**Background**

Seaside towns clean their sand every morning in season. Large towed machines can't pass between loungers or through narrow gates, and hand picking misses cigarette ends. An integrator that equips public beaches wants a battery-electric, self-driving tracked robot that tows a sand sifter. For each beach it adds its own routes and instruments, and it also uses the robot's deck to carry bins and tools.

**Goals**

- Clean a strip at least 750 mm wide, at 1,300 m² an hour and 20 mm deep. Dig to 45 mm where needed.
- Keep cigarette ends (7.5 mm thick). Take in drink cans (66 mm).
- Hold 15 litres or 15 kg of litter.
- Sift for 2 hours on a charge, at 48 V. One person changes the battery on the beach, lifting no more than 25 kg.
- Travel at 1 m/s or more. Climb a 10 degree ramp fully loaded, and hold there.
- Carry 120 kg on the deck.
- Survive a buried stone at full push.

**Constraints**

- Ten robots a year, at a making cost of at most €28,000 each, bought parts included.
- Beach gates are 1.4 m wide. The transport van has a 3.2 m floor, and a ramp rated for 400 kg.
- Mean pressure under the tracks: 25 kPa at most.
- The integrator's instruments bolt to 8 mm slots with M6 slot nuts.
- Salt spray, blown sand and rain. Motors and electrical units to IP65.
- People beside the robot and a distant supervisor can both stop it, to EN ISO 13850.
- The maker is a small builder of special machines. It has machining, welding, sheet, wood and printing shops, and the usual regional suppliers of castings, mouldings, forgings, extrusions, springs, coatings and electronics.

# The design

**What the sand asks for**

1. **The cut is wider than the tracks.** The tractor's belts reach 385 mm to each side. A toothed blade 855 mm wide therefore digs out both track marks, and a rubber strip behind levels the sand. At 0.5 m/s this gives 0.855 × 0.5 × 3,600 = 1,539 m² an hour. The sifter must take 0.855 × 0.02 × 0.5 m³/s, or 8.6 l/s. A 50 mm cut at 0.2 m/s brings the same flow.

2. **Pull.** I estimate 280 kg for the robot and allow 230 kg of it on the tracks. A tally of the pieces comes nearer 320 kg, or 455 kg loaded.
   - With deck load and litter it weighs 415 kg. A 10 degree ramp takes 415 × 9.81 × 0.174 = 0.71 kN, and rolling at a tenth of the weight 0.41 kN: 1.1 kN in all.
   - Deep sifting takes more: 0.4 kN rolling, about 0.45 kN at the blade, and 0.75 kN if the sifter's skids carry 1.5 kN with friction of 0.5. That makes 1.6 kN.
   - Against a buried stone the blade sees the tracks' whole grip, taken as 2.2 kN with the deck loaded.

**A tractor that floats**

3. **Belts 150 mm wide.** Between the outer road wheels 620 mm of belt lies on the sand. Loaded, the pressure is 350 × 9.81 / (2 × 0.62 × 0.15) = 18.5 kPa. Belts 100 mm wide would give 27.7 kPa and fail. The corded rubber belt is bought.

4. **Right-angle drives.** The hull is 422 mm wide inside. Two motors 230 mm long, end to end, don't fit even without gearboxes, so they lie lengthwise on right-angle reducers.
   - At 20:1 each 5.7 Nm motor gives 5.7 × 20 × 0.9 = 103 Nm. At the belt's cord radius of 76.7 mm the pair pulls 2.7 kN against the 1.6 kN needed. A 10:1 reducer would give 1.3 kN, and the motors would overheat in a long deep cut.
   - 3,000 rpm gives 1.2 m/s.
   - Spring-applied brakes have to hold the ramp, which asks 1.4 Nm at each motor.

5. **Track pull stays off the reducer.** Two 6206 bearings, 36 mm apart in a flanged housing, carry the output shaft. The sprocket's middle lies 48 mm outside the outer one. At the 240 Nm peak the belt pulls 3.1 kN, and bends the 30 mm shaft with 3,130 × 48 / 2,651 = 57 MPa, belt pretension aside. Its 25 mm ends see 240,000 / 3,068 = 78 MPa of shear, keyseats aside, so the shaft is 42CrMo4. Pretension, keyseats and fatigue still have to be worked out.

6. **Sprung road wheels.** On rigid wheels a stone could leave the loaded tractor's 3.4 kN on one pair. Here eight wheels hang on bell cranks, two cranks to each spring. Evenly spread, each wheel carries 429 N, which asks 429 × 108 / 72 = 644 N of the spring. It is preloaded to 720 N, so an even 350 kg doesn't sink the deck. The heavier tally could ask 717 N, so the preload is to be set after weighing. A stone still gets 30 mm of travel. The pivots are stainless pins in dry acetal bushes, with an O-ring at each end against sand.

**Digging without breaking**

7. **The blade hangs on a sprung actuator.** The actuator moves the edge from 38 mm above the sand to 50 mm below it. With a rigid link, 2.2 kN on an edge 120 mm below the pivot puts 2,200 × 120 / 146 = 1.8 kN on the actuator, which acts 146 mm above the pivot. That is nine tenths of its 2 kN, before any shock. So its back eye sits on a spring preloaded to 660 N. The blade gives until its cross tube lies on two steel stops, which take the blow. The spring then holds 1,850 N at most, and the actuator can still lift the blade out.

8. **A swinging screen, not a mesh belt.** A belt over the same 540 mm would need more than 1,080 mm of mesh. At a 12 mm pitch that is 90 rows of joints sliding in salt sand. The screen swings on four hangers with bonded rubber bushes, where nothing slides.
   - Slots 6 mm wide keep a 7.5 mm cigarette end.
   - The throw is about 6.3 mm each way at 750 rpm: 78.5² × 0.0063 = 39 m/s², or 4 g. Litter hops up the 9 degree slope over low cleats.
   - Screen and sand, about 20 kg, move 6.3 mm for the rods' 4, and load the two rods with 20 × 39 × 6.3 / 4 = 1.2 kN. On a 4 mm eccentric the torque swings by 1,200 × 0.004 / 2 = 2.4 Nm. The motor gives 1.6 × 2 × 0.95 = 3.0 Nm through a toothed belt, which runs behind a wall, out of the sand.

9. **Sifter in one line.** The van's floor leaves room for blade, screen and tray one behind the other. The tray is 900 × 287 × 65 mm to its lip, or 16.8 litres. The frame is 25 mm square steel tube, with a 30 mm drawbar, and its ends are welded shut against salt. Wear skids carry it in soft sand.

10. **Hitch.** A rod end yaws, pitches and rolls on a 16 mm pin. At 45 degrees a rubber buffer meets a stop and keeps the sifter off the tracks.

**A hull that opens on the beach**

11. **Battery behind the front door.** The door comes off after two latches and two screws. The 24.4 kg pack then slides out over the sill after one plug and two more screws. A pack of 2,160 Wh fills 16.1 litres, so 2,400 Wh need 16.1 × 2,400 / 2,160 = 17.9. The pack's 380 × 460 × 103 mm hold 18.0, and pass the door's opening with 5 mm at each side. Six skirt screws and the turret's connector free the cover, with the turret on it; lamp and the cover's two stop buttons unplug underneath. The integrator's instruments go on two 30 mm rails with 8 mm slots. The cover rests on steel bearers under the rail bolts, so the deck load doesn't bend thin sheet. The turret's base covers the rails' middle, so they run on 176 mm past it at each end. Their tips stand 190 mm beyond the bolts: 300 N on each tip bends a rail with 300 × 190 / 2,126 = 27 MPa, against a yield of about 170 MPa.

12. **Stopping.** Three buttons and a radio receiver work one safety relay. With buttons only at the back, a person in front would have to go round, so the third sits on the cover's front slope. The relay drops the main contactor and removes drive torque, and the brakes close.

13. **Leads.** Two leads follow the drawbar with slack for 45 degrees of yaw. Door and deck leads have service loops, and the turret has one plug.

**Making ten a year**

The cost aim rules out tooling for single pieces.

- Hull, cover, sifter skin: laser-cut and bent. Steel where it is welded and loaded, 2 mm aluminium for covers.
- Screen, tray, skids: stainless 304, since sand would strip a coating.
- Arms, hangers, rods: laser-cut from aluminium plate, and machined only where other pieces fit.
- Wheel discs: 200 a year, turned from acetal. That is too few to repay a mould.
- Blade: 450 HB wear steel on six screws, so that it can be changed.
- Camera and vent hoods, scanner arms: printed in ASA.
- Bought: motors, reducers, belts, dampers, bearings, actuator, battery, electronics, sensors.

**Putting it together**

1. Weld and coat the hull. Bolt on hitch and track frames.
2. Fit the gear motors loosely, then the bearing housings, which centre them. Tighten the reducers last.
3. Fit sprockets, cranks, wheels and idlers. Lay on the belts and tension them. Add the outer beams, whose screws clamp the idlers' slides, and then the guards.
4. Fit the equipment plates, then battery, door, deck, cover and turret.
5. Weld and coat the sifter frame. Fit screen and blade from below, then trip spring, actuator, shaker drive, skids, tray, skin and wheels.
6. Couple the sifter, and test the stops with the tracks raised.

**Against the brief**

- Strip: met, 855 mm.
- Area: 1,539 m²/h by geometry. Turns and overlap may take 15% of it, which the route plan has to show. Whether the screen passes 8.6 l/s is to be tested; damp sand will pass more slowly.
- Depth: the blade reaches 50 mm, but with an empty deck the grip falls short on paper. Rolling then takes 0.27 kN, so the pull is (270 + 450 + 750) / (230 × 9.81) = 0.65 of the tracks' load, where loose dry sand gives about 0.6. The skids must carry less, or the tracks more.
- Cigarette ends: met by slot width at 7.5 mm; a trodden, thinner one can fall through.
- Cans: they fit under the 85 mm mouth. One lying squarely across may wait behind a cleat until other litter moves it; to be tested.
- Litter: 16.8 litres, met. The tray and its four ledges are laid out for 15 kg; to be tested.
- Two hours: not shown. At an estimated 1.1 kW, 2,160 Wh would last 1.96 h and just miss; the pack's 2,400 Wh give 2,400 / 1,100 = 2.18 h, only 9% over on a guessed draw, which has to be summed unit by unit. Two 20 W solar panels add a little in full sun, but they face opposite sides. To be tested.
- Battery change: 2,160 Wh weigh 22 kg, so the pack comes to about 22 × 2,400 / 2,160 = 24.4 kg, barely under the 25 kg allowed. The supplier must confirm it before it counts as met; to be weighed.
- Speed: met, 1.2 m/s.
- Ramp: met on torque: even 455 kg asks 455 × 9.81 × 0.274 = 1.2 kN of the 2.7 kN. The brakes must be ordered for at least 1.5 Nm; grip and brakes to be tested.
- Deck load: 1,200 N on the rails, to be tested. The turret's base covers all but 176 mm at each end of them, so bins need a carrier, not in the model yet, that bolts on there. Rails of 552 mm would leave it only 32 mm; these are 840 mm long.
- Stone: to be tested. The blade gives down and back, not over the stone. At full depth it has only a degree to give, so the blow on stops and frame must be calculated first.
- Gate: met, 1,225 mm over the wheel screws. The sifter's wheels run outside the cut and leave marks for the next pass.
- Van: met, about 2.8 m long. The mass estimate is 280 kg, though a tally of the pieces comes nearer 320 kg. Both are under 400 kg; to be weighed.
- Track pressure: met, 18.5 kPa. Even 455 kg, all on the tracks, gives 24.0 kPa.
- Slots: met. With the turret on, 176 mm are free at each end of both rails.
- IP65: met by the motors and most bought units. The fuse holder and the contactor box are sealed, but have no stated class, nor have the aerials and solar panels. All must be ordered to IP65; to be tested. Lacquer alone would leave the controller board without a class, so it is bought in an IP65 case with sealed sockets on top; the 73 mm from there to the deck leave room for angled plugs. The vented hull and the turret keep out only rain and sand.
- Salt: open. Stainless 304 pits in salt spray, and the 303 of wheel axles and shaker shaft sooner, so 316 has to be priced for these and for screen, tray and skids, and the coats tested.
- Stops: to be tested to the standard. Two buttons are at the back and one is on the front, all wired to the same relay. The two on the cover sit only 0.44 and 0.48 m above the sand, where the standard advises at least 0.6 m, so a person has to stoop to them. This stays open: both must move up, onto the turret for instance. For the supervisor only the radio receiver is in the model; transmitter and range must be specified.
- Cost: not costed; the parts list must be priced against the €28,000. Bent sheet, turned discs and bought drives serve it.

design.py (build123d, millimetres) builds the pieces and their assembly, and ends with product, the parts list, where each made piece names the folder of its shop programs. Its other words: bodies: what moves as one, the first standing still; joins: how the copies of a body hold; joints: a tree, each at 0 in the pose drawn; stops: copies that meet at the end of a range; loops: pins that close a linkage; couples: gears, screws, belts and cables; rolls: how it runs on the floor; springs: their two ends; cables: drawn only; order: each copy with the way it comes from, and how far; show: about six seconds of the product at work; along: threaded on before the wire is fixed; digs: goes into the ground; carries: the load of its use; yearly: how many are made in a year; spec: the ratings, loads, sizes and flows of such a product; drives: what moves each axis; tools: tool points with their payload. Part 1 of 5:

FILE: design.py
"""Tracked beach cleaning robot with a towed sand sifter. The front is toward -y; left and right are the driver's."""
import contextlib
import functools
import math

from build123d import *


# ---- Hull
HULL_X, SIDE_T, BELLY_T = 215, 4, 3                  # half width over the side plates
HULL_IN = HULL_X - SIDE_T
HULL_FRONT, HULL_BACK, HULL_TOP = -492, 575, 400
FLOOR_Z, CHIN = 130, 39                              # underside, and the bevel under the door
DECK_X, DECK_T, DECK_LIP = 242, 2, 10                # sealed deck under the cover
DECK_SEAL, DECK_GAP = 3, 2                           # foam as cut, and as the standoffs let the screws squeeze it
DECK_TOP = HULL_TOP + DECK_GAP + DECK_T
CLINCH = {4: (5.4, 7.9, 2), 5: (6.4, 8.7, 2), 6: (8.7, 11, 4)}                 # self-clinching nuts: hole, body, height
STANDOFF_HOLE, STUD_HOLE = 7.1, 6                    # self-clinching M5 standoffs and M6 studs
MID_Y = 72                                           # cover, rails and turret are symmetric about this station
BOLT_Y = (MID_Y - 230, MID_Y + 230)                  # rail bolts, bearers and skirt screws
BEARER_WEB, BEARER_FOOT = 17, 34                     # from the rail bolt to the web and to the foot's screws
DECK_SIDE_SCREWS = [(x, y) for x in (-231, 231) for y in (-460, -330, -60, MID_Y, 204, 450, 555)]
DECK_END_SCREWS = [(x, y) for x in (-120, 0, 120) for y in (HULL_FRONT + 19, HULL_BACK - 19)]
BEARER_SCREWS = [(x, y) for x in (-231, 231) for y in (BOLT_Y[0] - BEARER_FOOT, BOLT_Y[1] + BEARER_FOOT)]
BRACKET_SCREWS, BRACKET_Z, BRACKET_T = (-13, 13), 340, 3
EAR_Z, EAR_SCREWS = 372, (-470, -452)
LATCH_Y, LATCH_Z, LATCH_SCREWS = -432, 320, (-7, 7)
DOOR_T, DOOR_X, DOOR_TOP, DOOR_RIB = 2, 213, 386, 12
DOOR_SEAL, DOOR_GAP = 4, 2.8                         # foam as cut, and as the latches squeeze it
DOOR_FACE = HULL_FRONT - DOOR_GAP - DOOR_T
DOOR_OPENING = (195, 185, 374)                       # half width, sill, head
LIP_SCREWS = [(x, HULL_FRONT + 13, FLOOR_Z + CHIN - 13) for x in (-150, 150)]
LAMP_GLAND, STOP_GLAND, FRONT_GLAND = (47, -414), (150, 490), (168, -350)      # through the deck
DRAINS = [(x, y) for x in (-202, 202) for y in (-430, 550)]                    # in the floor

# ---- Cover (its inside faces; lengths from MID_Y)
COVER_T, COVER_Z, COVER_X, SKIRT_Z, KNEE_Z = 2, 468, 293, 353, 388
COVER_TOP = COVER_Z + COVER_T
SHOULDER_Y, BROW_X, BROW_Y, KNEE_Y, NOSE_Y, STRIP_Y = 232, 254, 481, 472, 591, 563
CORNER_ANGLE = math.degrees(math.atan2(COVER_X - BROW_X, BROW_Y - SHOULDER_Y))
SLOPE_ANGLE = math.degrees(math.atan2(COVER_Z - KNEE_Z, NOSE_Y - BROW_Y))
SEAM_X, SEAM_Y = 222, (MID_Y - 276, MID_Y + 465)     # the seams beside the rails are cut in the one sheet, and bridged over the bearers
SKIRT_SCREW_Z, STRIP_SCREW = 362, 72                 # the last from the knee, along the corner strip
LAMP_DOWN, LAMP_PIVOT, LAMP_FORK = 46, 26, 24        # the lamp's foot down the front slope; height of its pivot, and half width of its fork
CORNER_STOP = (-225, -85)                            # a stop button on the back slope, at the left corner
FRONT_STOP = (168, -30)                              # and one on the front slope, high enough to clear the deck

# ---- Track units: stations are (y, z)
TRACK_X, TRACK_W, BELT_T, LUG_H, HORN_H, LUGS = 310, 150, 10, 12, 20, 35
CORD = 1.7                                           # the cords' depth from the inside of the belt
WHEEL_R, DRUM_R, ROLLER_R = 65, 75, 34
IDLER, SPROCKET, ROLLER = (-484, 215), (458, 200), (175, 242.5)
TEETH, SPROCKET_T, DRIVE_LUG = 7, 15, 18             # a lug rides out only with 47 of slack; the arms' whole travel frees 32
WHEEL_Z = LUG_H + BELT_T + WHEEL_R
BOGIE_Y, PIVOT_Z = (-178, 226), 117
ARM_WHEEL, ARM_EYE = (108, WHEEL_Z - PIVOT_Z), (82.5, 72)
ARM_T, ARM_GAP, ARM_SWING, STOP_R = 20, 2, 16, 32    # 30 of wheel travel
HUB_D, HUB_HALF, HUB_PCD, HUB_FLANGE = 58, 22, 70, -3
HUB_SHOULDER, WHEEL_CAP_T = 8, 4
DISC_IN, DISC_OUT, DISC_FLOOR, THRUST = 25, 58, 48, 22.3                       # from the middle of the track
PIN_D, BUSH_SEAT, EYE_HOLE, STOP_SLOT_W, SLIDE_W = 19.95, 28, 8.1, 21, 20.6
BUSH_BORE, WIPER = 20.1, (23.4, 2.4)                 # and the recess for a 20 x 2 O-ring at each end
STOP_D, STOP_WALL = 14, 3                            # the stop pin and its polyurethane sleeve
FRAME_T, BEAM_IN, BEAM_T, GUARD_GAP, GUARD_T = 10, 61, 6, 6, 3
FRAME_X = HULL_X + FRAME_T
FRAME_SCREWS = [(-385, 245), (-260, 195), (-180, 245), (-100, 195), (30, 245), (120, 195), (290, 245), (330, 195)]
FRAME_WINDOWS, WINDOW_Z = [(-78, 8), (52, 98)], (190, 248)
TIE_PIN = (-380, 120)                                # the bright pin under the guard's front corner
STUDS, TAKE_UP, STUD_FLOAT = [(-378, 191), (-334, 191)], (-12, 24), 1.5        # idler slide
TENSION_X, TENSION_SCREW, TENSION_RISE = THRUST - 1.5 * ARM_T, 120, 9          # the screw rises to the back, so that a spanner clears the slide
TENSION_LUG = (95, 119)                              # along the screw, from the idler's centre
GUARD_PADS, PAD_PITCH = [(-308, 211), (-155, 138), (217, 136), (364, 194)], 16
HOUSING_PCD, REDUCER_PITCH, DRUM_PCD, RATIO = 98, 102, 94, 20
HOUSING_FLANGE, BEARING_Z, SHAFT_SEAL_Z = 8, (-7, 29), 46                      # from the track frame's face
SPROCKET_HUB, DRUM_SEAT = 25, 36                                               # half widths
MOTOR_X, MOTOR_Y, MOTOR_L, MOTOR_PITCH = 95, 380, 230, 92                      # 110 flange, PCD 130
REDUCER_PILOT = (61.94, 4.5)                         # enters the bore of the drive housing
KEY_W, KEY_H, KEY_L, KEY_DEEP, KEY_AT = 8, 7, 36, 4, (-34, 87)                 # DIN 6885 on a 25 shaft
BEARINGS = {"6201": (12, 32, 10), "6204": (20, 47, 14), "6206": (30, 62, 16), "6007": (35, 62, 14)}
GRIP, SMALL_GRIP = 0.012, 0.008                      # on the radius of a bearing's seat: N7 in aluminium; half of it, k6, on a shaft
SHOCK_L, SHOCK_SEAT, SHOCK_STROKE = 2 * ARM_EYE[0], 20, 55     # both wheels of a bogie on their stops take 46.1, and 52 with the sleeve squeezed by 1
SHOCK_BUSH, SHOCK_EYE = (12, 24), 23.8               # each eye turns on a steel bush that the screw clamps

# ---- Battery and electrics
BATTERY, BATTERY_Y, BATTERY_Z = (380, 460, 103), -145, DOOR_OPENING[1] + 1     # it slides out over the door's sill, under the control plate
BATTERY_FRONT, BATTERY_BACK, BATTERY_PLUG = BATTERY_Y - BATTERY[1] / 2, BATTERY_Y + BATTERY[1] / 2, (105, 55)
BATTERY_FOOT, BATTERY_SCREWS = 3, [(x, BATTERY_FRONT - 15) for x in (-160, 160)]
BAY_X, BAY_FRONT, STRAP_Y, STRAP_T = BATTERY[0] / 2 + 2, -445, (-320, 65), 2
PAD, PAD_GAP = (200, 24, 4), 3                       # foam as cut, and as the battery squeezes it
PLATE_Z, PLATE_T, PLATE_SCREW_Z, PLATE_X = 300, 3, 320, HULL_IN - 1            # a washer fills the gap to each wall
PLATE_TOP = PLATE_Z + PLATE_T
POWER_PLATE, CONTROL_PLATE = (165, 515), (-340, 90)
PLATE_SCREWS = {POWER_PLATE: (190, 490), CONTROL_PLATE: (-310, 60)}
UNITS = {  # size of the case, and the places of its copies
    "Servo drive": ((100, 160, 60), [(-142, 270), (142, 270)]),
    "Minus bar": ((26, 90, 36), [(35, 245)]),
    "Contactor": ((100, 56, 62), [(0, 420)]),
    "Sifter converter": ((100, 74, 40), [(-142, 470)]),
    "Sifter drive": ((100, 74, 36), [(142, 470)]),
    "Controller": ((100, 80, 18), [(-60, -130)]),
    "Logic converter": ((100, 74, 32), [(130, 10)]),
    "Solar charger": ((100, 74, 36), [(-130, 10)]),
    "Safety relay": ((90, 60, 45), [(130, -130)]),
    "Sensor hub": ((100, 60, 28), [(-110, -270)]),
}
FUSE, FUSE_AT, FUSE_TAB = (34, 90, 36), (95, CONTROL_PLATE[0] - 9, 338), (100, 67)  # the holder faces the door, on a tab of the control plate
BOARD_AT, BOARD_SOCKET = UNITS["Controller"][1][0], 8                          # the controller's sockets stand on its case
BOARD_TOP = PLATE_TOP + UNITS["Controller"][0][2] + BOARD_SOCKET
BACK_FITTINGS = {"Isolator": (-60, 352), "Charge socket": (150, 352), "Trailer socket": (70, 352), "Blade socket": (110, 352)}

# ---- Front door: places are (x, z)
VENT_AT, FAN_PITCH = [(-156, 337), (156, 337)], 61.5  # 70 mm fans
CAMERA_AT, CAMERA_SCREWS = (0, 240), [(x, z) for x in (-63, 63) for z in (-46, 46)]
CAMERA_FEET, HOOD_T = [(-32, 0), (32, 0)], 3
MOUNT_AT, MOUNT_REACH = (0, 334), 80
ARM_X, ARM_TOP, ARM_TIP, ARM_SPLAY, ARM_THICK = 124, 286, (22, -115), 22, 14
ARM_SCREWS = [(-14, -24), (14, -24)]
DOOR_GROMMETS = [(-80, 262), (80, 262), (62, 345)]

# ---- Turret
RAIL, RAIL_X, RAIL_L = 30, 195, 840                  # 30 square section with an 8 slot
BASE_Z, BASE_T, BASE_L = COVER_TOP + RAIL, 3, 504
BASE_TOP = BASE_Z + BASE_T
PANEL_Y, POST_Y, POST_X, POST_TOP, POST_W, POST_T = 85, (-43, 213), 214, 896, 26, 2
POST_SLOTS, POST_FOOT_T, FRICTION_T = range(30, 330, 50), 6, 1
PANEL, PANEL_PIVOT, PANEL_LEAN = (515, 270, 18), (205, 886), 3
PANEL_TILT = (-2.8, 43.6)
PANEL_SCREWS = (-18, -270)                           # down from the pivot
BOX_X, BOX_Z, BOX_TOP, BOX_T, BOX_L = 158, 515, 698, 2, 394
CAP_TOP, CAP_KNEE, CAP_CHIN, CAP_EDGE = 211, (230, 560), 214, 172              # the end caps, from MID_Y
CAP_SCREWS, FLOOR_SCREWS, FLOOR_SCREW_Z = [(183, 560), (183, 675)], (-140, 150), 14
BOX_FEET = [(x, MID_Y + y) for x in (-130, 130) for y in (-190, 190)]
HATCH, HATCH_AT = (164, 110), (122, 570)
HATCH_SCREWS = [(y, z) for y in (-74, 74) for z in (-20, 47)]
BOX_UNITS = {"Computer": ((150, 110, 60), [(-62, 198)]), "Router": ((100, 70, 30), [(89, 218)]),     # their sockets face each other across an aisle of 185
             "Radio stop": ((70, 50, 28), [(-101, -83)]), "Terminal block": ((70, 50, 30), [(-5, -83)]), "Satellite receiver": ((80, 50, 28), [(96, -83)])}
PLUG_L = 50                                          # a sealed plug stands so far out of its socket
BEACON_AT, AERIALS_AT, PUCK_AT = (-25, 70), [(82, 99), (135, 99)], (124, 34)   # across, and up the cap from its knee
STOP_AT, LOOM_AT = (-70, 85), (95, 45)               # on the back cap
BASE_GROMMET, BASE_CLIP, BASE_SCREW_Y = (112, 70), (-50, -170), (MID_Y - 205, MID_Y + 205)
ROOF_AERIAL, ROOF_LEAD = (110, 78), (110, 89)
MAST_Y, MAST_PCD, MAST_BOLTS, SCANNER_Z = 85, 68, (718, 846), 866
MAST, MAST_PLATE_T, MAST_CABLE_Y = 20, 4, MAST_Y + 62
MAST_FORK, MAST_LUG_T = MAST + 0.5, 3                # room for coat and weld; the lugs are welded on the outside only, and 1.1 kN of the bolt's 12 draws them shut
PLUG_AT, PLUG_SCREWS = (-110, 430), [(x, y) for x in (-36, 36) for y in (-34, 34)]
PLUG_HALF, PLUG_BORE, PLUG_Z = 42, 50, COVER_TOP + 2

# ---- Trailer: y runs back from the hitch pin
HITCH, HITCH_Z, TRAILER_YAW, HITCH_YAW = (0, 700), 125, 7, 45
HITCH_SCREWS, JAW_GAP, HITCH_T = [(x, z) for x in (-55, 55) for z in (180, 215)], 56, 8
JAW_PLAY = 1                                         # over the ball, for coat and weld
BUFFER, BUFFER_AT, YAW_STOP = (60, 30), (125, 100), (72, 90)                   # rubber buffers on the drawbar's horns, their faces from the pin, and the plates that they meet
HITCH_X = 94                                         # half width of the hitch plate
TUBE, TUBE_WALL, HEAVY_WALL, SKIN_T = 25, 2, 3, 2    # the heavy wall is for what carries drawbar and blade
TRAILER_X, TRAILER_NOSE, TRAILER_FRONT, TRAILER_BACK, TRAILER_Z, SILL_Z = 510, 300, 378, 1450, 233, 12
TUBE_X, UPPER_Z, LOWER_Z = TRAILER_X - TUBE / 2, TRAILER_Z - TUBE / 2, SILL_Z + TUBE / 2
TRAILER_TOP, INSIDE_X = TRAILER_Z + SKIN_T, TRAILER_X - TUBE
UPRIGHT_Y, UPRIGHT_SCREWS = (TRAILER_FRONT + TUBE / 2, (TRAILER_FRONT + TRAILER_BACK) / 2, TRAILER_BACK - TUBE / 2), (72, 120, 168)
RAIL_SCREWS = [UPRIGHT_Y[0] + k * (UPRIGHT_Y[2] - UPRIGHT_Y[0]) / 12 for k in range(13)]
TOP_SCREWS, CROSS_SCREWS = (610, 960, 1390), (-400, -200, 0, 200, 400)
SHELF_Z, MOUTH_Y, MOUTH_VENTS = 110, TRAILER_FRONT - TUBE / 2, (-250, 250)
SHELF_DROP, SHELF_BACK, SHELF_LIP = 3, 430, (35, 20)  # the throat under it is 84 with the blade at the surface and 118 at full depth
DRAWBAR, DRAWBAR_START, BACK_TUBE_Z = 30, 115, 57.5
SKID_X, SKID_T, SKID_HALF, SKID_NOSE = 452, 5, 480, (26, 30)
SKID_SCREWS, SKID_SINK_D, SKID_SINK = (-450, -150, 150, 450), 12, 0.4          # from the middle of the rail; their countersinks, and how deep the heads lie in the sole
RIVET_NUT_D, RIVET_NUT_L, RIVET_NUT_BORE = 7, 17, 3  # closed M5 rivet nuts in the tubes: as set, and the plain bore under the head
VENT_D = 6                                           # lets the gas out of a closed tube as it is welded; plugged after the coat
CLIP_Y, CLIP_OFFSET, CLIP_T, LEAD_D = (232, 300), 11, 1.5, 8                   # the leads of sifter and blade in their clips on the drawbar
HINGE_X, HINGE_Y, HINGE_Z, HINGE_HOLES, LID_X = 320, 1046.5, TRAILER_TOP + 7, (25, 18), 463
HANDLE, LID_HANDLE, CARRY_Y = (140, 45, 12, 20), (345, 1410), 1172             # pitch, height, rod, bend radius
HANDLE_PAD_T, HINGE_LEAF_T, STRIP_T, STRIP_CLAMP_T = 4, 4, 4, 2
TYRE_R, TYRE_W, TYRE_BLOCKS, AXLE_Y, AXLE_COLLAR = 105, 45, 36, 1270, 4
CHEEK_T, CHEEK_X, CHEEK_BACK = 10, INSIDE_X - 10, 735
BLADE_PIVOT, BLADE_ANGLE, BLADE_SWING = (565, 70), 14.5, (-11, 16.5)           # the edge goes from 38 over the ground to 50 into it
BLADE_SCREWS = [(-400 + 160 * k, -135) for k in range(6)]
PAN_X, PAN_Z, PAN_T, PAN_PLAY = 436, -20, 4, 1.5     # half width over its ears; its top, below the pivot; side play
YOKE, LUG_REACH, LUG_T, LUG_GAP = (33, 134), 16, 4, 17                         # the tube that ties the ears, from the pivot
BLADE_STOP, BLADE_STOP_X, BLADE_STOP_T = 17.5, 285, 10                         # a degree past the full cut the yoke meets two struts
ACTUATOR_X, ACTUATOR_EYE, ACTUATOR_SHUT = -330, (805, 208), 185                # 75 of stroke, of which 70 is used
TRIP_FORK, TRIP_GUIDE, TRIP_BORE = (30, 20, 26, 8), (45, 32), 16               # the fork's width, height, reach and base; the guide's side and length
TRIP_BOLT, TRIP_FLANGES, TRIP_SPIGOT, TRIP_TRAVEL = (10, 180), (3, 5), (26, 10), 46      # the flanges of bush and seat
BRACE_Y, GUARD_ARM_X, GUARD_D, GUARD_X = ACTUATOR_EYE[0] + TRIP_FORK[2] + TRIP_GUIDE[1] / 2, 200, 30, 388
SHAKER, SHAKER_D, THROW, CROSS_PIN_Z = (664.5, 176), 20, 4, 26
FLANGE_PITCH, FLANGE_T = 90, 11                      # UCFL204
SCREEN_X, SCREEN_T, SCREEN_AT, SCREEN_L, SCREEN_SLOPE = 443, 2, (570, 40), 540, 9
SLOT, SLOT_PITCH, SLOT_COUNT, FIRST_SLOT = (6, 52), (12, 70), (69, 7), 45
HANGER_TOPS, HANGER_LEAN, RING_PCD = [(575, 172), (UPRIGHT_Y[1], 210)], (78, -78), 75
HANGER_FEET = [(y + HANGER_LEAN[0], z + HANGER_LEAN[1]) for y, z in HANGER_TOPS]
HANGER_T, HANGER_W, HANGER_PLATE_T = 15, 34, 6
BUSH_D, BUSH_L, BUSH_EYE = 22, 17, 21.97             # rubber bushes, and the reamed eye that they are pressed into
SCREEN_RIB, DOUBLER_T, TRAY_T = (20, 1.5), 5, 1.5
CLEAT_T, CLEAT_FOOT, CLEAT_RAMP, CLEAT_ANGLE = 1, 8, 10, 15                    # the ramp lies 24 degrees from level, well under the stroke's 43
HANGER_X = SCREEN_X + DOUBLER_T
SIFTER_MOTOR, BELT_X, PULLEY_TEETH, BELT_PITCH = (SHAKER[0] - 207, SHAKER[1]), 499, (18, 36), 5  # HTD 5M
SIFTER_PCD, BELT_TAKE_UP, PULLEY_W = 60, 4, 20       # the motor slides in the left cheek
BELT_WINDOW = (425, 705, 135, 207)                   # in the left side
BELT_HATCH_SCREWS = [(y, z) for y in (BELT_WINDOW[0] - 10, BELT_WINDOW[1] + 10) for z in (145, 195)]
TRAY, TRAY_LIP, TRAY_WALL, TRAY_GRIP = (450, 1087, 1374), 65, 130, 112          # 17 litres to the lip; 31 shorter than its way up, and 11 under the screen at the least
LEDGE_Y, LEDGE_L, LEDGE_T = (1150, 1340), 64, 10     # the tray rests on four ledges, between their guides
PEG_X, TRAY_PLAY, TRAY_SLIDE = 433, 2.5, 34          # it is lifted off a peg on each back ledge and slid back
LID_SWITCH_Y, LID_SWITCH_PITCH = 1306, 32
LID_SIDE, MAGNET_T = 26, 8                           # the magnet sits inside the lid's side flange, 6 from the switch

X, Y, Z = Vector(1, 0, 0), Vector(0, 1, 0), Vector(0, 0, 1)
SIDES = (("left", 1), ("right", -1))
ADD, CUT = Mode.ADD, Mode.SUBTRACT


# ======================================================================== Sketches and features
def polar(r, angle, about=(0, 0)):
    return (about[0] + r * math.cos(math.radians(angle)), about[1] + r * math.sin(math.radians(angle)))


def circle_of(pcd, count, start=0, about=(0, 0)):
    return [polar(pcd / 2, start + 360 * k / count, about) for k in range(count)]


def square_of(pitch, about=(0, 0)):
    return [(about[0] + u * pitch / 2, about[1] + v * pitch / 2) for u in (-1, 1) for v in (-1, 1)]


def at(origin, up=Z, along=None):
    """The place whose z axis is `up` and whose x axis is `along`."""
    return Plane(origin, x_dir=along or (Y if abs(Vector(up).normalized().X) > 0.9 else X - Vector(up) * (Vector(up).X / Vector(up).length ** 2)), z_dir=up).location


def outline(corners, plane=Plane.XY):
    """A face through corners (x, y); a third number rounds that corner."""
    points, ends, edges = [Vector(c[0], c[1]) for c in corners], [], []
    for k, (corner, p) in enumerate(zip(corners, points)):
        if len(corner) < 3 or not corner[2]:
            ends.append((p, None, p))
            continue
        a, b = (points[k - 1] - p).normalized(), (points[(k + 1) % len(points)] - p).normalized()
        half = math.acos(a.dot(b)) / 2
        back = corner[2] / math.tan(half)
        ends.append((p + a * back, p + (a + b).normalized() * (corner[2] / math.sin(half) - corner[2]), p + b * back))
    for (start, middle, end), after in zip(ends, ends[1:] + ends[:1]):
        edges += [Edge.make_three_point_arc(start, middle, end)] if middle else []
        edges += [Edge.make_line(end, after[0])] if (after[0] - end).length > 1e-6 else []
    face = Face(Wire(edges))
    return plane * (face if face.normal_at().Z > 0 else -face)


def mirrored(half):
    """The corners of a whole outline from those on one side of x = 0."""
    return half + [(-c[0], *c[1:]) for c in reversed(half) if c[0]]


def section(path, t, plane):
    """The section of a bent sheet: the metal lies left of the path, and the inner radius is t."""
    p = [Vector(*c) for c in path]
    normals = [Z.cross(b - a).normalized() for a, b in zip(p, p[1:])]
    near, far = [], []
    for k, point in enumerate(p):
        before, after = normals[max(k - 1, 0)], normals[min(k, len(normals) - 1)]
        turn, other = before.cross(after).Z, point + (before + after) * (t / (1 + before.dot(after)))
        near.append((point.X, point.Y, 0 if abs(turn) < 1e-9 else 2 * t if turn > 0 else t))
        far.append((other.X, other.Y, 0 if abs(turn) < 1e-9 else t if turn > 0 else 2 * t))
    return outline(near + far[::-1], plane)


def wrap_angles(circles):
    """For circles (x, y, r) taken anticlockwise: the direction from each centre in which a band leaves it."""
    return [math.degrees(math.atan2(b[1] - a[1], b[0] - a[0]) - math.acos((a[2] - b[2]) / math.dist(a[:2], b[:2]))) for a, b in zip(circles, circles[1:] + circles[:1])]


def band(circles, grow=0, plane=Plane.XY):
    """The face inside a band drawn round circles (x, y, r)."""
    angles, edges = wrap_angles(circles), []
    for k, c in enumerate(circles):
        after, sweep = circles[(k + 1) % len(circles)], (angles[k] - angles[k - 1]) % 360
        edges.append(Edge.make_three_point_arc(*(polar(c[2] + grow, angles[k - 1] + sweep * f, c) for f in (0, 0.5, 1))))
        edges.append(Edge.make_line(polar(c[2] + grow, angles[k], c), polar(after[2] + grow, angles[k], after)))
    return plane * Face(Wire(edges))


def arc_slot(centre, r, start, end, width, plane=Plane.XY):
    w, a, b = width / 2, polar(r, start, centre), polar(r, end, centre)
    arcs = [[polar(r + w, t, centre) for t in (start, (start + end) / 2, end)], [polar(w, end + t, b) for t in (0, 90, 180)],
            [polar(r - w, t, centre) for t in (end, (start + end) / 2, start)], [polar(w, start + t, a) for t in (180, 270, 360)]]
    return plane * Face(Wire([Edge.make_three_point_arc(*arc) for arc in arcs]))


def rectangle(x0, x1, y0, y1, r=0, plane=Plane.XY):
    return outline([(x0, y0, r), (x1, y0, r), (x1, y1, r), (x0, y1, r)], plane)


def slot(a, b, width, plane=Plane.XY):
    return band([(*a, width / 2), (*b, width / 2)], plane=plane)


def turned(profile, mode=ADD):
    """Revolves corners (radius, z) about the z axis."""
    revolve(outline(profile, Plane.XZ), Axis.Z, mode=mode)


def block(x0, x1, y0, y1, z0, z1, mode=ADD, r=0):
    extrude(rectangle(x0, x1, y0, y1, r, Plane.XY.offset(z0)), z1 - z0, mode=mode)


def rod(a, b, d, mode=ADD):
    add(Solid.make_cylinder(d / 2, (Vector(b) - Vector(a)).length, Plane(a, z_dir=Vector(b) - Vector(a))), mode=mode)


def holes(plane, points, d, reach=12):
    """Holes square to a plane, `reach` to each side of it."""
    with Locations(plane), Locations(*points):
        Cylinder(d / 2, 2 * reach, mode=CUT)


def flange(a, b, inward, outward, t, far, angle=90):
    """Folds a flange from the inside corner line a-b toward `inward`. far: its length, or its free corners from b round to a."""
    a, b, inward, outward = Vector(a), Vector(b), Vector(inward).normalized(), Vector(outward).normalized()
    along, turn = (b - a).normalized(), math.radians(angle)
    back, rise = t * math.tan(turn / 2), outward * math.cos(turn) + inward * math.sin(turn)
    normal = outward * math.sin(turn) - inward * math.cos(turn)
    face = lambda points: Face(Wire.make_polygon(points))
    start, end = a - outward * back, b - outward * back
    add(Solid.extrude(face([start - along * 30, end + along * 30, b + along * 30 + outward, a - along * 30 + outward]), -inward * t), mode=CUT)
    add(Solid.revolve(face([start, end, end - inward * t, start - inward * t]), angle, Axis(start + inward * t, outward.cross(inward))))
    corners = [Vector(c) for c in far] if isinstance(far, list) else [b + rise * far, a + rise * far]
    add(Solid.extrude(face([a + rise * back, b + rise * back, *corners]), normal * t))


def tapped(d, points, way, depth, male=False):
    """The threads of a bought unit."""
    pitch = {3: 0.5, 4: 0.7, 5: 0.8, 6: 1, 6.35: 1.27, 8: 1.25, 10: 1.5, 20: 1.5}[d]
    return [{"male": male, "d": d, "pitch": pitch, "from": list(p), "to": list(Vector(p) + way * depth)} for p in points]


# ======================================================================== Hull, deck and cover
def unit_screws(size, place=(0, 0)):
    """The two diagonal screws of a flanged case."""
    return [(place[0] + s * (size[0] / 2 + 6), place[1] + s * (size[1] / 2 - 10)) for s in (-1, 1)]


def make_left_hull_side():
    with BuildPart() as side:
        extrude(section([(DECK_X, HULL_TOP), (HULL_IN, HULL_TOP), (HULL_IN, FLOOR_Z)], SIDE_T, Plane.XZ.offset(-HULL_BACK)), HULL_BACK - HULL_FRONT)
        wall = Plane.YZ.offset(HULL_IN)
        extrude(outline([(HULL_FRONT, FLOOR_Z), (HULL_FRONT + CHIN, FLOOR_Z), (HULL_FRONT, FLOOR_Z + CHIN)], wall), SIDE_T, mode=CUT)
        holes(wall, [SPROCKET], 76.4)
        holes(wall, FRAME_SCREWS + square_of(REDUCER_PITCH, SPROCKET), 9)
        holes(wall, [(y, PLATE_SCREW_Z) for ys in PLATE_SCREWS.values() for y in ys], 5.5)
        holes(wall, [(y + d, BRACKET_Z) for y in BOLT_Y for d in BRACKET_SCREWS] + [(y, EAR_Z) for y in EAR_SCREWS], STUD_HOLE)
        holes(wall, [(LATCH_Y, LATCH_Z + d) for d in LATCH_SCREWS], 4)
        holes(Plane.XY.offset(HULL_TOP), [p for p in DECK_SIDE_SCREWS + BEARER_SCREWS if p[0] > 0], STANDOFF_HOLE)
    return side.part


def mirror_of(part):
    with BuildPart() as other:
        add(part)
        mirror(about=Plane.YZ, mode=Mode.REPLACE)
    return other.part


def make_right_hull_side():
    return mirror_of(make_left_hull_side())


def make_belly():
    """Front wall, floor and back wall in one bent strip"""
    path = [(HULL_FRONT + 30, HULL_TOP), (HULL_FRONT, HULL_TOP), (HULL_FRONT, FLOOR_Z + CHIN), (HULL_FRONT + CHIN, FLOOR_Z),
            (HULL_BACK, FLOOR_Z), (HULL_BACK, HULL_TOP), (HULL_BACK - 30, HULL_TOP)]
    with BuildPart() as belly:
        extrude(section(path, BELLY_T, Plane.YZ), HULL_IN, both=True)
        extrude(rectangle(-DOOR_OPENING[0], DOOR_OPENING[0], *DOOR_OPENING[1:], 4, Plane.XZ.offset(-HULL_FRONT)), 4, both=True, mode=CUT)
        back = Plane.XZ.offset(-HULL_BACK)
        holes(back, HITCH_SCREWS, 11)
        holes(Plane.XY.offset(FLOOR_Z), DRAINS, 6)
        holes(back, BACK_FITTINGS.values(), 22.3)    # 22 mm panel fittings
        holes(Plane.XY.offset(HULL_TOP), DECK_END_SCREWS, STANDOFF_HOLE)
        for p in LIP_SCREWS:
            holes(Plane(p, z_dir=Y + Z), [(0, 0)], CLINCH[5][0], 5)
    return belly.part


def make_deck():
    """Closes the hull against sand and spray; its lips keep it straight on the seal"""
    with BuildPart() as deck:
        extrude(section(mirrored([(-DECK_X - 1, -DECK_LIP), (-DECK_X - 1, 0)]), DECK_T, Plane.XZ.offset(-HULL_BACK)), HULL_BACK - HULL_FRONT)
        holes(Plane.XY, DECK_SIDE_SCREWS + DECK_END_SCREWS + BEARER_SCREWS, 5.5)
        holes(Plane.XY, [LAMP_GLAND, STOP_GLAND, FRONT_GLAND], 16.3)
        holes(Plane.XY, [PLUG_AT], PLUG_BORE)
        holes(Plane.XY, [(PLUG_AT[0] + x, PLUG_AT[1] + y) for x, y in PLUG_SCREWS], 4.5)
    return deck.part


def make_deck_seal():
    with BuildPart() as seal:
        block(1 - DECK_X, DECK_X - 1, HULL_FRONT, HULL_BACK, 0, DECK_SEAL, r=6)
        block(-HULL_IN, HULL_IN, HULL_FRONT + 30, HULL_BACK - 30, 0, DECK_SEAL, CUT, r=10)
        holes(Plane.XY, DECK_SIDE_SCREWS + DECK_END_SCREWS + BEARER_SCREWS, STANDOFF_HOLE + 0.4)
    return seal.part


def make_bearer():
    """The cover rests on it, located by the nuts of the rails' bolts"""
    high = COVER_Z - DECK_TOP
    with BuildPart() as bearer:
        extrude(section([(-BEARER_FOOT - 11, 0), (BRACKET_T - BEARER_WEB, 0), (BRACKET_T - BEARER_WEB, high - BRACKET_T), (16, high - BRACKET_T)], BRACKET_T, Plane.YZ), DECK_X, both=True)
        holes(Plane.XY, [(x, -BEARER_FOOT) for x, _ in BEARER_SCREWS[::2]], 5.5)
        holes(Plane.XY.offset(high), [(-RAIL_X, 0), (RAIL_X, 0)], 13)
    return bearer.part


def make_cover_bracket():
    reach = COVER_X - HULL_X
    with BuildPart() as bracket:
        extrude(section([(reach, SKIRT_Z), (reach, KNEE_Z), (0, KNEE_Z), (0, 275)], BRACKET_T, Plane.XZ), 25, both=True)
        holes(Plane.YZ, [(y, BRACKET_Z) for y in BRACKET_SCREWS], 6.6)
        holes(Plane.YZ.offset(reach), [(0, SKIRT_SCREW_Z)], CLINCH[6][0])
    return bracket.part


def strip_plane(s, end=-1):
    """The inside of a corner strip, from the knee outward; its normal points out of the cover."""
    c, n = math.cos(math.radians(CORNER_ANGLE)), math.sin(math.radians(CORNER_ANGLE))
    return Plane((s * COVER_X, MID_Y + end * KNEE_Y, 0), x_dir=(-s * n, end * c, 0), z_dir=(s * c, end * n, 0))


def on_strip(s, along, z, end=-1):
    return strip_plane(s, end).origin + strip_plane(s, end).x_dir * along + Z * z


def make_front_ear():
    corner, tail = on_strip(1, (MID_Y - KNEE_Y - HULL_FRONT) / math.cos(math.radians(CORNER_ANGLE)), 0), on_strip(1, STRIP_SCREW - 12, 0)
    with BuildPart() as ear:
        extrude(section([(HULL_X, EAR_SCREWS[1] + 10), (HULL_X, HULL_FRONT), (corner.X, corner.Y), (tail.X, tail.Y)], BRACKET_T, Plane.XY), 16, both=True)
        holes(Plane.YZ.offset(HULL_X), [(y, 0) for y in EAR_SCREWS], 6.6)
        holes(strip_plane(1), [(STRIP_SCREW, 0)], CLINCH[6][0], 5)
    return ear.part


NOSE_X = COVER_X - (NOSE_Y - KNEE_Y) * math.tan(math.radians(CORNER_ANGLE))
SLOPE = Plane((0, MID_Y - BROW_Y, COVER_Z), x_dir=X, z_dir=(0, -math.sin(math.radians(SLOPE_ANGLE)), math.cos(math.radians(SLOPE_ANGLE))))
LAMP_GROMMET = (LAMP_GLAND[0], -22)
HALF_TURN = Pos(0, 2 * MID_Y, 0) * Rot(0, 0, 180)
BACK_SLOPE = HALF_TURN * Location(SLOPE)


def make_cover():
    with BuildPart() as cover:
        plan = [(BROW_X, MID_Y - BROW_Y), (COVER_X, MID_Y - SHOULDER_Y), (COVER_X, MID_Y + SHOULDER_Y), (BROW_X, MID_Y + BROW_Y)]
        extrude(outline(mirrored(plan), Plane.XY.offset(COVER_Z)), COVER_T)
        for s in (-1, 1):
            skirt = [(s * COVER_X, MID_Y + y, z) for y, z in ((KNEE_Y, KNEE_Z), (KNEE_Y, SKIRT_Z), (-KNEE_Y, SKIRT_Z), (-KNEE_Y, KNEE_Z))]
            flange((s * COVER_X, MID_Y - SHOULDER_Y, COVER_Z), (s * COVER_X, MID_Y + SHOULDER_Y, COVER_Z), -Z, X * s, COVER_T, skirt)
            nose = [(x, MID_Y + s * NOSE_Y, KNEE_Z) for x in (NOSE_X, -NOSE_X)]
            flange((-BROW_X, MID_Y + s * BROW_Y, COVER_Z), (BROW_X, MID_Y + s * BROW_Y, COVER_Z), -Z, Y * s, COVER_T, nose, SLOPE_ANGLE)
            holes(Plane.YZ.offset(s * COVER_X), [(y, SKIRT_SCREW_Z) for y in BOLT_Y], 6.6)
        top = Plane.XY.offset(COVER_Z)
        holes(top, [(x, y) for x in (-RAIL_X, RAIL_X) for y in BOLT_Y], 6.6)
        seams = (SEAM_Y[0], *(y + s * 10 for y in BOLT_Y for s in (-1, 1)), SEAM_Y[1])
        extrude([slot((x, a), (x, b), COVER_T, top) for x in (-SEAM_X, SEAM_X) for a, b in zip(seams[::2], seams[1::2])], COVER_T, mode=CUT)
        extrude(Pos(*PLUG_AT) * rectangle(-PLUG_HALF - 2, PLUG_HALF + 2, -PLUG_HALF - 2, PLUG_HALF + 2, 7, top), COVER_T, mode=CUT)
        holes(SLOPE, [(0, -LAMP_DOWN)], 9, 4)
        holes(SLOPE, [LAMP_GROMMET], 12, 4)
        holes(SLOPE, [FRONT_STOP], 22.3, 4)
        holes(Plane(BACK_SLOPE), [CORNER_STOP], 22.3, 4)
    return cover.part


def cover_corner(s, screw):
    """The facet at a front corner with the strip below it, welded in corner to corner."""
    shoulder, brow = Vector(s * COVER_X, MID_Y - SHOULDER_Y, COVER_Z), Vector(s * BROW_X, MID_Y - BROW_Y, COVER_Z)
    knee, nose = on_strip(s, 0, KNEE_Z), Vector(s * NOSE_X, MID_Y - NOSE_Y, KNEE_Z)
    along = strip_plane(s).x_dir
    down = (knee - shoulder - along * (knee - shoulder).dot(along)).normalized()
    normal = down.cross(along) * -s
    tip = [shoulder + (corner - shoulder).normalized() * 6 for corner in (knee, brow)]
    with BuildPart() as corner:
        extrude(Face(Wire.make_polygon([*tip, brow, nose, knee])), COVER_T, dir=normal)
        flange(knee, on_strip(s, STRIP_Y - KNEE_Y + 8, KNEE_Z), -normal, down, COVER_T, [on_strip(s, STRIP_Y - KNEE_Y - 8, SKIRT_Z), on_strip(s, 0, SKIRT_Z)], down.get_angle(-Z))
        if screw:
            holes(Plane(on_strip(s, STRIP_SCREW, EAR_Z), z_dir=strip_plane(s).z_dir), [(0, 0)], 6.6, 4)
    return corner.part


def make_front_left_facet():
    return cover_corner(1, True)


def make_front_right_facet():
    return mirror_of(cover_corner(1, True))


def make_rear_right_facet():
    return cover_corner(1, False)


def make_rear_left_facet():
    return mirror_of(cover_corner(1, False))


# ======================================================================== Front door and its fittings (z out of the door, y up)
def make_door():
    inside = DOOR_FACE + DOOR_T
    with BuildPart() as door:
        extrude(section([(HULL_FRONT + 22, FLOOR_Z + CHIN - 22), (inside, FLOOR_Z + CHIN + DOOR_GAP), (inside, DOOR_TOP), (inside - DOOR_RIB, DOOR_TOP)], DOOR_T, Plane.YZ), DOOR_X, both=True)
        face = Plane.XZ.offset(-DOOR_FACE)
        for x, z in VENT_AT:
            holes(face, square_of(FAN_PITCH, (x, z)), 4.5)
            extrude([slot((x - w, z + v), (x + w, z + v), 4, face) for v, w in ((-24, 14), (-16, 22), (-8, 27), (0, 28), (8, 27), (16, 22), (24, 14))], -DOOR_T, mode=CUT)
        holes(face, [(CAMERA_AT[0] + x, CAMERA_AT[1] + z) for x, z in CAMERA_SCREWS], CLINCH[4][0])
        holes(face, [(CAMERA_AT[0] + x, CAMERA_AT[1] + z) for x, z in CAMERA_FEET] + [(s * ARM_X + x, ARM_TOP + z) for s in (-1, 1) for x, z in ARM_SCREWS], 4.5)
        holes(face, [CAMERA_AT] + DOOR_GROMMETS, 12)
        holes(face, [MOUNT_AT], 6.6)
        for p in LIP_SCREWS:
            holes(Plane(p, z_dir=Y + Z), [(0, 0)], 5.5, 5)
    return door.part


def make_door_seal():
    with BuildPart() as seal:
        block(-DOOR_X, DOOR_X, FLOOR_Z + CHIN + 5, DOOR_TOP - 2 * DOOR_T, 0, DOOR_SEAL, r=5)
        block(-DOOR_OPENING[0], DOOR_OPENING[0], *DOOR_OPENING[1:], 0, DOOR_SEAL, CUT, r=4)
    return seal.part


def make_latch():
    """Toggle latch, shut: z out of the hull's side, x toward the door."""
    face = LATCH_Y - DOOR_FACE
    with BuildPart() as latch:
        block(-7, 52, -13, 13, 0, 2, r=3)
        extrude(outline([(8, 2), (50, 2), (50, 14, 4), (22, 14, 10), (8, 7)], Plane.XZ), 10, both=True)
        for y in (-8, 8):
            rod((44, y, 9), (face + 1, y, 9), 4)
        block(face, face + 3, -11, 11, -9, 12)
        holes(Plane.XY, [(0, y) for y in LATCH_SCREWS], 4.5)
    return latch.part


def make_vent_hood():
    with BuildPart() as hood:
        Cylinder(36, 72, align=(Align.CENTER, Align.CENTER, Align.MIN))
        extrude(outline([(-40, 16), (10, 28, 40), (26, 72), (26, 80), (-40, 80)], Plane.YZ), 40, both=True, mode=CUT)
        block(-38, 38, -38, 38, 0, HOOD_T, r=6)
        holes(Plane.XY, [(0, 0)], 66, 80)
        holes(Plane.XY, square_of(FAN_PITCH), 4.5)
    return hood.part


def make_fan():
    with BuildPart() as fan:
        block(-35, 35, -35, 35, 0, 25, r=4)
        rod((0, 0, 0), (0, 0, 25), 66, CUT)
        rod((0, 0, 2), (0, 0, 25), 28)
        block(-34, 34, -2, 2, 22, 25)
        with PolarLocations(21, 7), Locations(Pos(0, 0, 11) * Rot(35, 0, 0)):
            Box(20, 17, 1.2)
        holes(Plane.XY, square_of(FAN_PITCH), 4.4, 26)
    return fan.part


def make_camera_hood():
    with BuildPart() as hood:
        block(-70, 70, -53, 53, 0, HOOD_T, r=6)
        block(-52, 52, -38, 38, 0, 30, r=8)
        block(-48, 48, -34, 34, 0, 30, CUT, r=4)
        holes(Plane.XY, CAMERA_SCREWS, 4.5)
    return hood.part


def make_front_camera():
    with BuildPart() as camera:
        block(-44, 44, -31, 31, 0, 10, r=4)
        turned([(0, 10), (25, 10), (25, 20, 3), (16, 23), (16, 21), (9, 21), (9, 24), (0, 25)])
        holes(Plane.XY, CAMERA_FEET, 4, 8)
    return camera.part


def make_camera_mount():
    """Cup, ball arm and cradle, with a 1/4-20 stud for the camera."""
    with BuildPart() as mount:
        turned([(0, 0), (39, 0), (39, 7, 3), (33, 12), (33, 17, 2), (24, 24), (21, 40, 4), (0, 40)])
        holes(Plane.XY.offset(28), circle_of(72, 10), 10, 16)       # grip flutes
        holes(Plane.XY, [(0, 0)], 6, 12)
        rod((0, 0, 38), (0, 0, 56), 27)
        rod((-22, -2, 50), (30, -2, 50), 20)
        rod((30, -2, 50), (42, -2, 50), 28)
        block(-7, 7, -31, -3, 47, 66)
        rod((-34, -27, 62), (14, -27, 62), 21)
        block(-5, 5, -33, -21, 62, MOUNT_REACH)
        block(-16, 30, -44, -8, MOUNT_REACH - 6, MOUNT_REACH + 24, r=4)
        rod((-34, -28, MOUNT_REACH + 10), (-10, -28, MOUNT_REACH + 10), 20)
        rod((0, -8, MOUNT_REACH + 12), (0, -2, MOUNT_REACH + 12), 6.35)
    return mount.part


def make_depth_camera():
    with BuildPart() as camera:
        extrude(slot((-32.5, 12.5), (32.5, 12.5), 25), 12.5, both=True)
        holes(Plane.XY.offset(12.5), [(-30, 12.5), (30, 12.5)], 13, 1.5)
        holes(Plane.XY.offset(12.5), [(-5, 12.5), (13, 12.5)], 8, 1.5)
        holes(Plane.XZ, [(0, 0)], 6.35, 8)           # 1/4-20 tripod thread
    return camera.part


def scanner_seat(s):
    return Pos(s * ARM_TIP[0], ARM_TIP[1], 0) * Rot(0, 0, s * ARM_SPLAY)


SCANNER_SCREWS = [(-20, 20), (20, -20)]


def scanner_arm(s):
    """The top lies on z = 0 and the root on y = 0."""
    tip = [(scanner_seat(s) * Pos(x, -26, 0)).position for x in (-26, 26)]
    with BuildPart() as arm:
        extrude(outline([(-28, 0), (-28, -40, 120), (tip[0].X, tip[0].Y, 3), (tip[1].X, tip[1].Y, 3), (28, -40, 120), (28, 0)]), -48)
        extrude(outline([(-14, -48), (-40, -ARM_THICK, 25), (-170, -ARM_THICK), (-170, -48)], Plane.YZ), 90, both=True, mode=CUT)
        holes(Plane.XZ, ARM_SCREWS, 5, 10)
        holes(Plane(scanner_seat(s)), SCANNER_SCREWS, 3.4, 20)
    return arm.part


def make_left_scanner_arm():
    return scanner_arm(1)


def make_right_scanner_arm():
    return scanner_arm(-1)


def make_front_scanner():
    """50 square, hanging below z = 0."""
    with BuildPart() as scanner:
        block(-25, 25, -25, 25, -35, 0, r=3)
        block(-13, 13, -26, -24.4, -25, -10, CUT)
        for y in range(-16, 17, 4):
            for x in (-25, 25):
                block(x - 0.8, x + 0.8, y - 0.8, y + 0.8, -33, -3, CUT)
        holes(Plane.XY, SCANNER_SCREWS, 3, 8)
    return scanner.part


def make_front_scanner_window():
    with BuildPart() as window:
        turned([(0, -70), (18, -70, 2), (22, -35), (0, -35)])
    return window.part


def make_lamp_bracket():
    with BuildPart() as bracket:
        extrude(section(mirrored([(-LAMP_FORK, 34), (-LAMP_FORK, 0)]), 2, Plane.XZ), 15, both=True)
        for s in (-1, 1):
            extrude(outline([(s * 15, 14), (s * 15, 34), (s * 4, 34)], Plane.YZ), 30, both=True, mode=CUT)
        holes(Plane.XY, [(0, 0)], 9)
        holes(Plane.YZ, [(0, LAMP_PIVOT)], 6.6, 30)
    return bracket.part


LAMP_FACE = Plane((0, -10, 61), x_dir=X, z_dir=-Y)


def make_work_lamp():
    """About its pivot; it shines toward -y."""
    with BuildPart() as lamp:
        extrude(rectangle(-51, 51, -51, 51, 14, LAMP_FACE), -20)
        for z in range(25, 98, 12):                  # cooling fins
            extrude(outline(mirrored([(50, 9), (49, 17, 4), (28, 27, 20)]), Plane.XY.offset(z)), 1.5, both=True)
        extrude(slot((0, 0), (0, 6), 16, Plane.YZ), LAMP_FORK - 2, both=True)
        extrude(rectangle(-45, 45, -45, 45, 9, LAMP_FACE), -4, mode=CUT)
        holes(Plane.YZ, [(0, 0)], 6.4, 30)
    return lamp.part


def make_lamp_lens():
    with BuildPart() as lens:
        extrude(rectangle(-45, 45, -45, 45, 9, LAMP_FACE.offset(-1)), -3)
        with Locations(LAMP_FACE.offset(-1)), GridLocations(21, 21, 4, 4):
            Cone(5, 9.5, 4, mode=CUT)
    return lens.part


# ======================================================================== Battery and electrics
def make_battery():
    """Foot, handle and keyed two-pole socket lie toward the door; the top's back edge leads in under the pad."""
    (w, l, h), (x, z) = BATTERY, BATTERY_PLUG
    with BuildPart() as battery:
        block(-w / 2, w / 2, -l / 2, l / 2, 0, h, r=10)
        extrude(outline([(l / 2 - 12, h), (l / 2, h), (l / 2, h - 3)], Plane.YZ), w / 2, both=True, mode=CUT)
        block(-w / 2, w / 2, -l / 2 - 28, -l / 2 + 20, 0, BATTERY_FOOT, r=5)
        block(x - 36, x + 36, -l / 2 - 16, -l / 2, z - 15, z + 15)
        block(-90, 50, -l / 2 - 38, -l / 2 + 10, 22, 34, r=10)
        block(-78, 38, -l / 2 - 28, -l / 2, 22, 34, CUT)
        holes(Plane.XY, [(u, v - BATTERY_Y) for u, v in BATTERY_SCREWS], 7, BATTERY_FOOT)
    return battery.part


def make_battery_tray():
    """A slide at the height of the door's sill, with a stop at the back; its top lies on z = 0."""
    inside, end, stop = BAY_X - STRAP_T, BATTERY_BACK - 5, BATTERY_BACK + PAD_GAP
    with BuildPart() as tray:
        extrude(section(mirrored([(-inside, FLOOR_Z + BELLY_T - BATTERY_Z), (-inside, -STRAP_T)]), STRAP_T, Plane.XZ.offset(-end)), end - BAY_FRONT)
        block(-PAD[0] / 2, PAD[0] / 2, end, stop, -STRAP_T, 0)
        flange((-PAD[0] / 2, stop, 0), (PAD[0] / 2, stop, 0), Z, Y, STRAP_T, PAD[1] + 6)
        for y in (BATTERY_Y - 115, BATTERY_Y + 95):
            block(-125, 125, y - 90, y + 90, -STRAP_T, 0, CUT, r=20)
        holes(Plane.XY, BATTERY_SCREWS, CLINCH[6][0])
    return tray.part


def make_battery_pad():
    with BuildPart() as pad:
        block(-PAD[0] / 2, PAD[0] / 2, -PAD[1] / 2, PAD[1] / 2, 0, PAD[2], r=4)
    return pad.part


def make_battery_strap():
    """A hoop, welded to the tray's legs, that the battery slides through."""
    with BuildPart() as strap:
        extrude(section(mirrored([(-BAY_X, -30), (-BAY_X, BATTERY[2] + PAD_GAP)]), STRAP_T, Plane.XZ), 15, both=True)
    return strap.part


def equipment_plate(span):
    extrude(section([(-PLATE_X, 30), (-PLATE_X, 0), (PLATE_X, 0), (PLATE_X, 30)], PLATE_T, Plane.XZ.offset(-span[1])), span[1] - span[0])
    holes(Plane.YZ, [(y, PLATE_SCREW_Z - PLATE_Z) for y in PLATE_SCREWS[span]], CLINCH[5][0], HULL_X)
    holes(Plane.XY, [p for size, places in UNITS.values() for place in places if span[0] < place[1] < span[1] for p in unit_screws(size, place)], CLINCH[4][0])


def make_power_plate():
    with BuildPart() as plate:
        equipment_plate(POWER_PLATE)
    return plate.part


FUSE_SEAT = at(FUSE_AT, -Y, Z)


def make_control_plate():
    left, right, root = FUSE_AT[0] + FUSE_TAB[0] / 2, FUSE_AT[0] - FUSE_TAB[0] / 2, FUSE_AT[1] + PLATE_T
    with BuildPart() as plate:
        equipment_plate(CONTROL_PLATE)
        block(right, left, root, CONTROL_PLATE[0], 0, PLATE_T)
        flange((right, root, PLATE_T), (left, root, PLATE_T), Z, -Y, PLATE_T, FUSE_TAB[1])
        holes(Plane(Pos(0, 0, -PLATE_Z) * FUSE_SEAT), unit_screws(FUSE), CLINCH[4][0], 4)
    return plate.part

def make_unit(size, fins, ends=(-1, 1)):
    """A bought electrical unit: flanged case, cooling fins, and a row of keyed sockets at the front (-1), the back (1) or both."""
    w, l, h = size
    with BuildPart() as unit:
        block(-w / 2 - 12, w / 2 + 12, -l / 2, l / 2, 0, 3, r=3)
        block(-w / 2, w / 2, -l / 2, l / 2, 3, h, r=3)
        for k in range(fins):
            x = (k - (fins - 1) / 2) * 10
            block(x - 3, x + 3, -l / 2, l / 2, h - 5, h, CUT)
        for end in ends:
            block(-w / 2 + 4, w / 2 - 4, 0, end * (l / 2 + 8), 9, 23)
        holes(Plane.XY, unit_screws(size), 4.5, 4)
    return unit.part


def make_controller():
    """The board in its sealed case, with two rows of sockets on top"""
    size = UNITS["Controller"][0]
    with BuildPart() as controller:
        add(make_unit(size, 0, ()))
        for y in (-31, 31):
            block(-42, 42, y - 6, y + 6, size[2], size[2] + BOARD_SOCKET)
    return controller.part


def make_isolator():
    with BuildPart() as isolator:
        turned([(0, -34), (11, -34), (11, 0), (26, 0), (26, 10, 3), (0, 10)])
        block(-24, 24, -6, 6, 10, 28, r=5)
    return isolator.part


def make_panel_socket():
    with BuildPart() as socket:
        turned([(0, -24), (11, -24), (11, 0), (16, 0), (16, 4), (13, 4), (13, 26, 3), (0, 26)])
    return socket.part


def make_stop_button():
    with BuildPart() as button:
        turned([(0, -40), (11, -40), (11, 0), (15, 0), (15, 10), (9, 10), (9, 18), (20, 18), (20, 27, 6), (0, 30)])
    return button.part


def make_panel_nut():
    with BuildPart() as nut:
        with BuildSketch():
            RegularPolygon(14, 6, major_radius=False)
            Circle(11, mode=CUT)
        extrude(amount=5)
    return nut.part


# ======================================================================== Track units (flat pieces lie in the yz plane, round ones about z)
WHEELS = [(y + s * ARM_WHEEL[0], WHEEL_Z) for y in BOGIE_Y for s in (-1, 1)]
PIVOTS, STOP_PINS = [(y, PIVOT_Z) for y in BOGIE_Y], [(y, PIVOT_Z + STOP_R) for y in BOGIE_Y]
TRACK_RUN = [(*SPROCKET, DRUM_R), (*IDLER, WHEEL_R), (*WHEELS[0], WHEEL_R), (*WHEELS[3], WHEEL_R)]
PAD_SCREWS = [(y + s * PAD_PITCH / 2, z) for y, z in GUARD_PADS for s in (-1, 1)]
SPROCKET_CLOCK = 20                                  # the direction of the first drive lug from the sprocket's centre


def track_stations(count, shift=0.0):
    """Even steps along the cord line, as places on the inside of the belt: z outward, x across."""
    angles, legs = wrap_angles(TRACK_RUN), []
    for k, c in enumerate(TRACK_RUN):
        after, sweep = TRACK_RUN[(k + 1) % 4], (angles[k] - angles[k - 1]) % 360
        a, b = polar(c[2], angles[k], c), polar(after[2], angles[k], after)
        legs.append((math.radians(sweep) * (c[2] + CORD), lambda f, c=c, start=angles[k - 1], sweep=sweep: (polar(c[2], start + f * sweep, c), start + f * sweep)))
        legs.append((math.dist(a, b), lambda f, a=a, b=b, angle=angles[k]: ((a[0] + f * (b[0] - a[0]), a[1] + f * (b[1] - a[1])), angle)))
    total, places = sum(length for length, _ in legs), []
    for k in range(count):
        run = (math.radians((SPROCKET_CLOCK - angles[-1]) % 360) * (DRUM_R + CORD) + (k + shift) * total / count) % total
        for length, leg in legs:
            if run < length:
                point, angle = leg(run / length)
                places.append(at((0, *point), (0, *polar(1, angle)), X))
                break
            run -= length
    return places


def make_track():
    """Corded rubber belt: edge blocks, staggered centre blocks, and inside two rows of horns with a drive lug between them."""
    edge, top = TRACK_W / 2, BELT_T + LUG_H
    with BuildPart() as blocks:
        for s in (-1, 1):
            loft([outline([(s * edge, -22), (s * edge, 22), (s * 42, 14), (s * 42, -22)], Plane.XY.offset(BELT_T - 4)),
                  outline([(s * (edge - 3), -13), (s * (edge - 3), 13), (s * 48, 7), (s * 48, -13)], Plane.XY.offset(top))], ruled=True)
    with BuildPart() as chevron:
        loft([outline(mirrored([(0, -8), (30, -20), (30, 6), (0, 18)]), Plane.XY.offset(BELT_T - 4)),
              outline(mirrored([(0, -2), (25, -12), (25, 2), (0, 12)]), Plane.XY.offset(top))], ruled=True)
    with BuildPart() as horns:
        for x in (-21, 9):
            extrude(outline([(-15, 2), (-4, -HORN_H), (4, -HORN_H), (15, 2)], Plane.YZ.offset(x)), 12)
        extrude(outline([(-11, 2), (-4, -DRIVE_LUG), (4, -DRIVE_LUG), (11, 2)], Plane.YZ), 9, both=True)
    with BuildPart() as track:
        extrude(band(TRACK_RUN, BELT_T, Plane.YZ), edge, both=True)
        extrude(band(TRACK_RUN, 0, Plane.YZ), edge, both=True, mode=CUT)
        with Locations(*track_stations(LUGS)):
            add(blocks.part)
            add(horns.part)
        with Locations(*track_stations(LUGS, 0.5)):
            add(chevron.part)
        block(-edge, edge, -700, 700, -10, 0, CUT)
    return track.part


def make_track_frame():
    """Carries the pivots, studs and drive of one side"""
    lobes = [corner for y in BOGIE_Y for corner in ((y - 55, 175, 15), (y - 24, 92, 18), (y + 24, 92, 18), (y + 55, 175, 15))]
    with BuildPart() as frame:
        extrude(outline([(-402, TIE_PIN[1] - 18, 18), (-362, TIE_PIN[1] - 18, 18), (-345, 170, 15), (-300, 170), *lobes, (362, 175, 15), (390, 132, 15), (528, 132, 15), (528, 268, 15), (-402, 268, 12)], Plane.YZ), FRAME_T)
        extrude([rectangle(*span, *WINDOW_Z, 12, Plane.YZ) for span in FRAME_WINDOWS], FRAME_T, mode=CUT)
        holes(Plane.YZ, [SPROCKET], 76.2)
        holes(Plane.YZ, square_of(REDUCER_PITCH, SPROCKET), 9)
        holes(Plane.YZ, FRAME_SCREWS + circle_of(HOUSING_PCD, 6, 0, SPROCKET), 8)
        holes(Plane.YZ, PIVOTS + STUDS, 20.2)
        holes(Plane.YZ, STOP_PINS + [TIE_PIN], 16.2)
        holes(Plane.YZ, [ROLLER], 12.2)
    return frame.part


CENTRE = TRACK_X - FRAME_X                           # from the frame's face to the middle of the track


def stub(spigot, body, journal, shoulder, end, thread):
    """A pin that is welded into the track frame in a jig, with a tapped end"""
    with BuildPart() as pin:
        turned([(0, -7), (spigot / 2 - 0.5, -7), (spigot / 2, -6.5), (spigot / 2, 0), (body / 2, 0), (body / 2, CENTRE + shoulder), (journal / 2, CENTRE + shoulder),
                (journal / 2, CENTRE + end - 0.8), (journal / 2 - 0.8, CENTRE + end), (0, CENTRE + end)])
        holes(Plane.XY.offset(CENTRE + end), [(0, 0)], thread, 2.5 * thread)
    return pin.part


def make_pivot_pin():
    return stub(20, 28, PIN_D, -THRUST, BEAM_IN, 8)


def make_idler_stud():
    """It ends short of the outer beam, so that its screw clamps the slide."""
    return stub(20, 28, PIN_D, THRUST - 2 * ARM_T, BEAM_IN - 0.6, 8)


def make_stop_pin():
    return stub(16, 20, STOP_D, -THRUST, BEAM_IN, 6)


def make_tie_pin():
    """Holds the outer beam's front end."""
    return stub(16, 20, 16, 40, BEAM_IN, 6)


def make_roller_axle():
    return stub(12, 18, 12, -DISC_OUT + 2, DISC_OUT - 2.2, 6)


def make_roller_spacer():
    """Between the inner rings, so that the screw's load passes by the balls"""
    half = DISC_OUT - 2 - BEARINGS["6201"][2]
    with BuildPart() as spacer:
        turned([(6.25, -half), (7.7, -half), (8, 0.3 - half), (8, half - 0.3), (7.7, half), (6.25, half)])
    return spacer.part
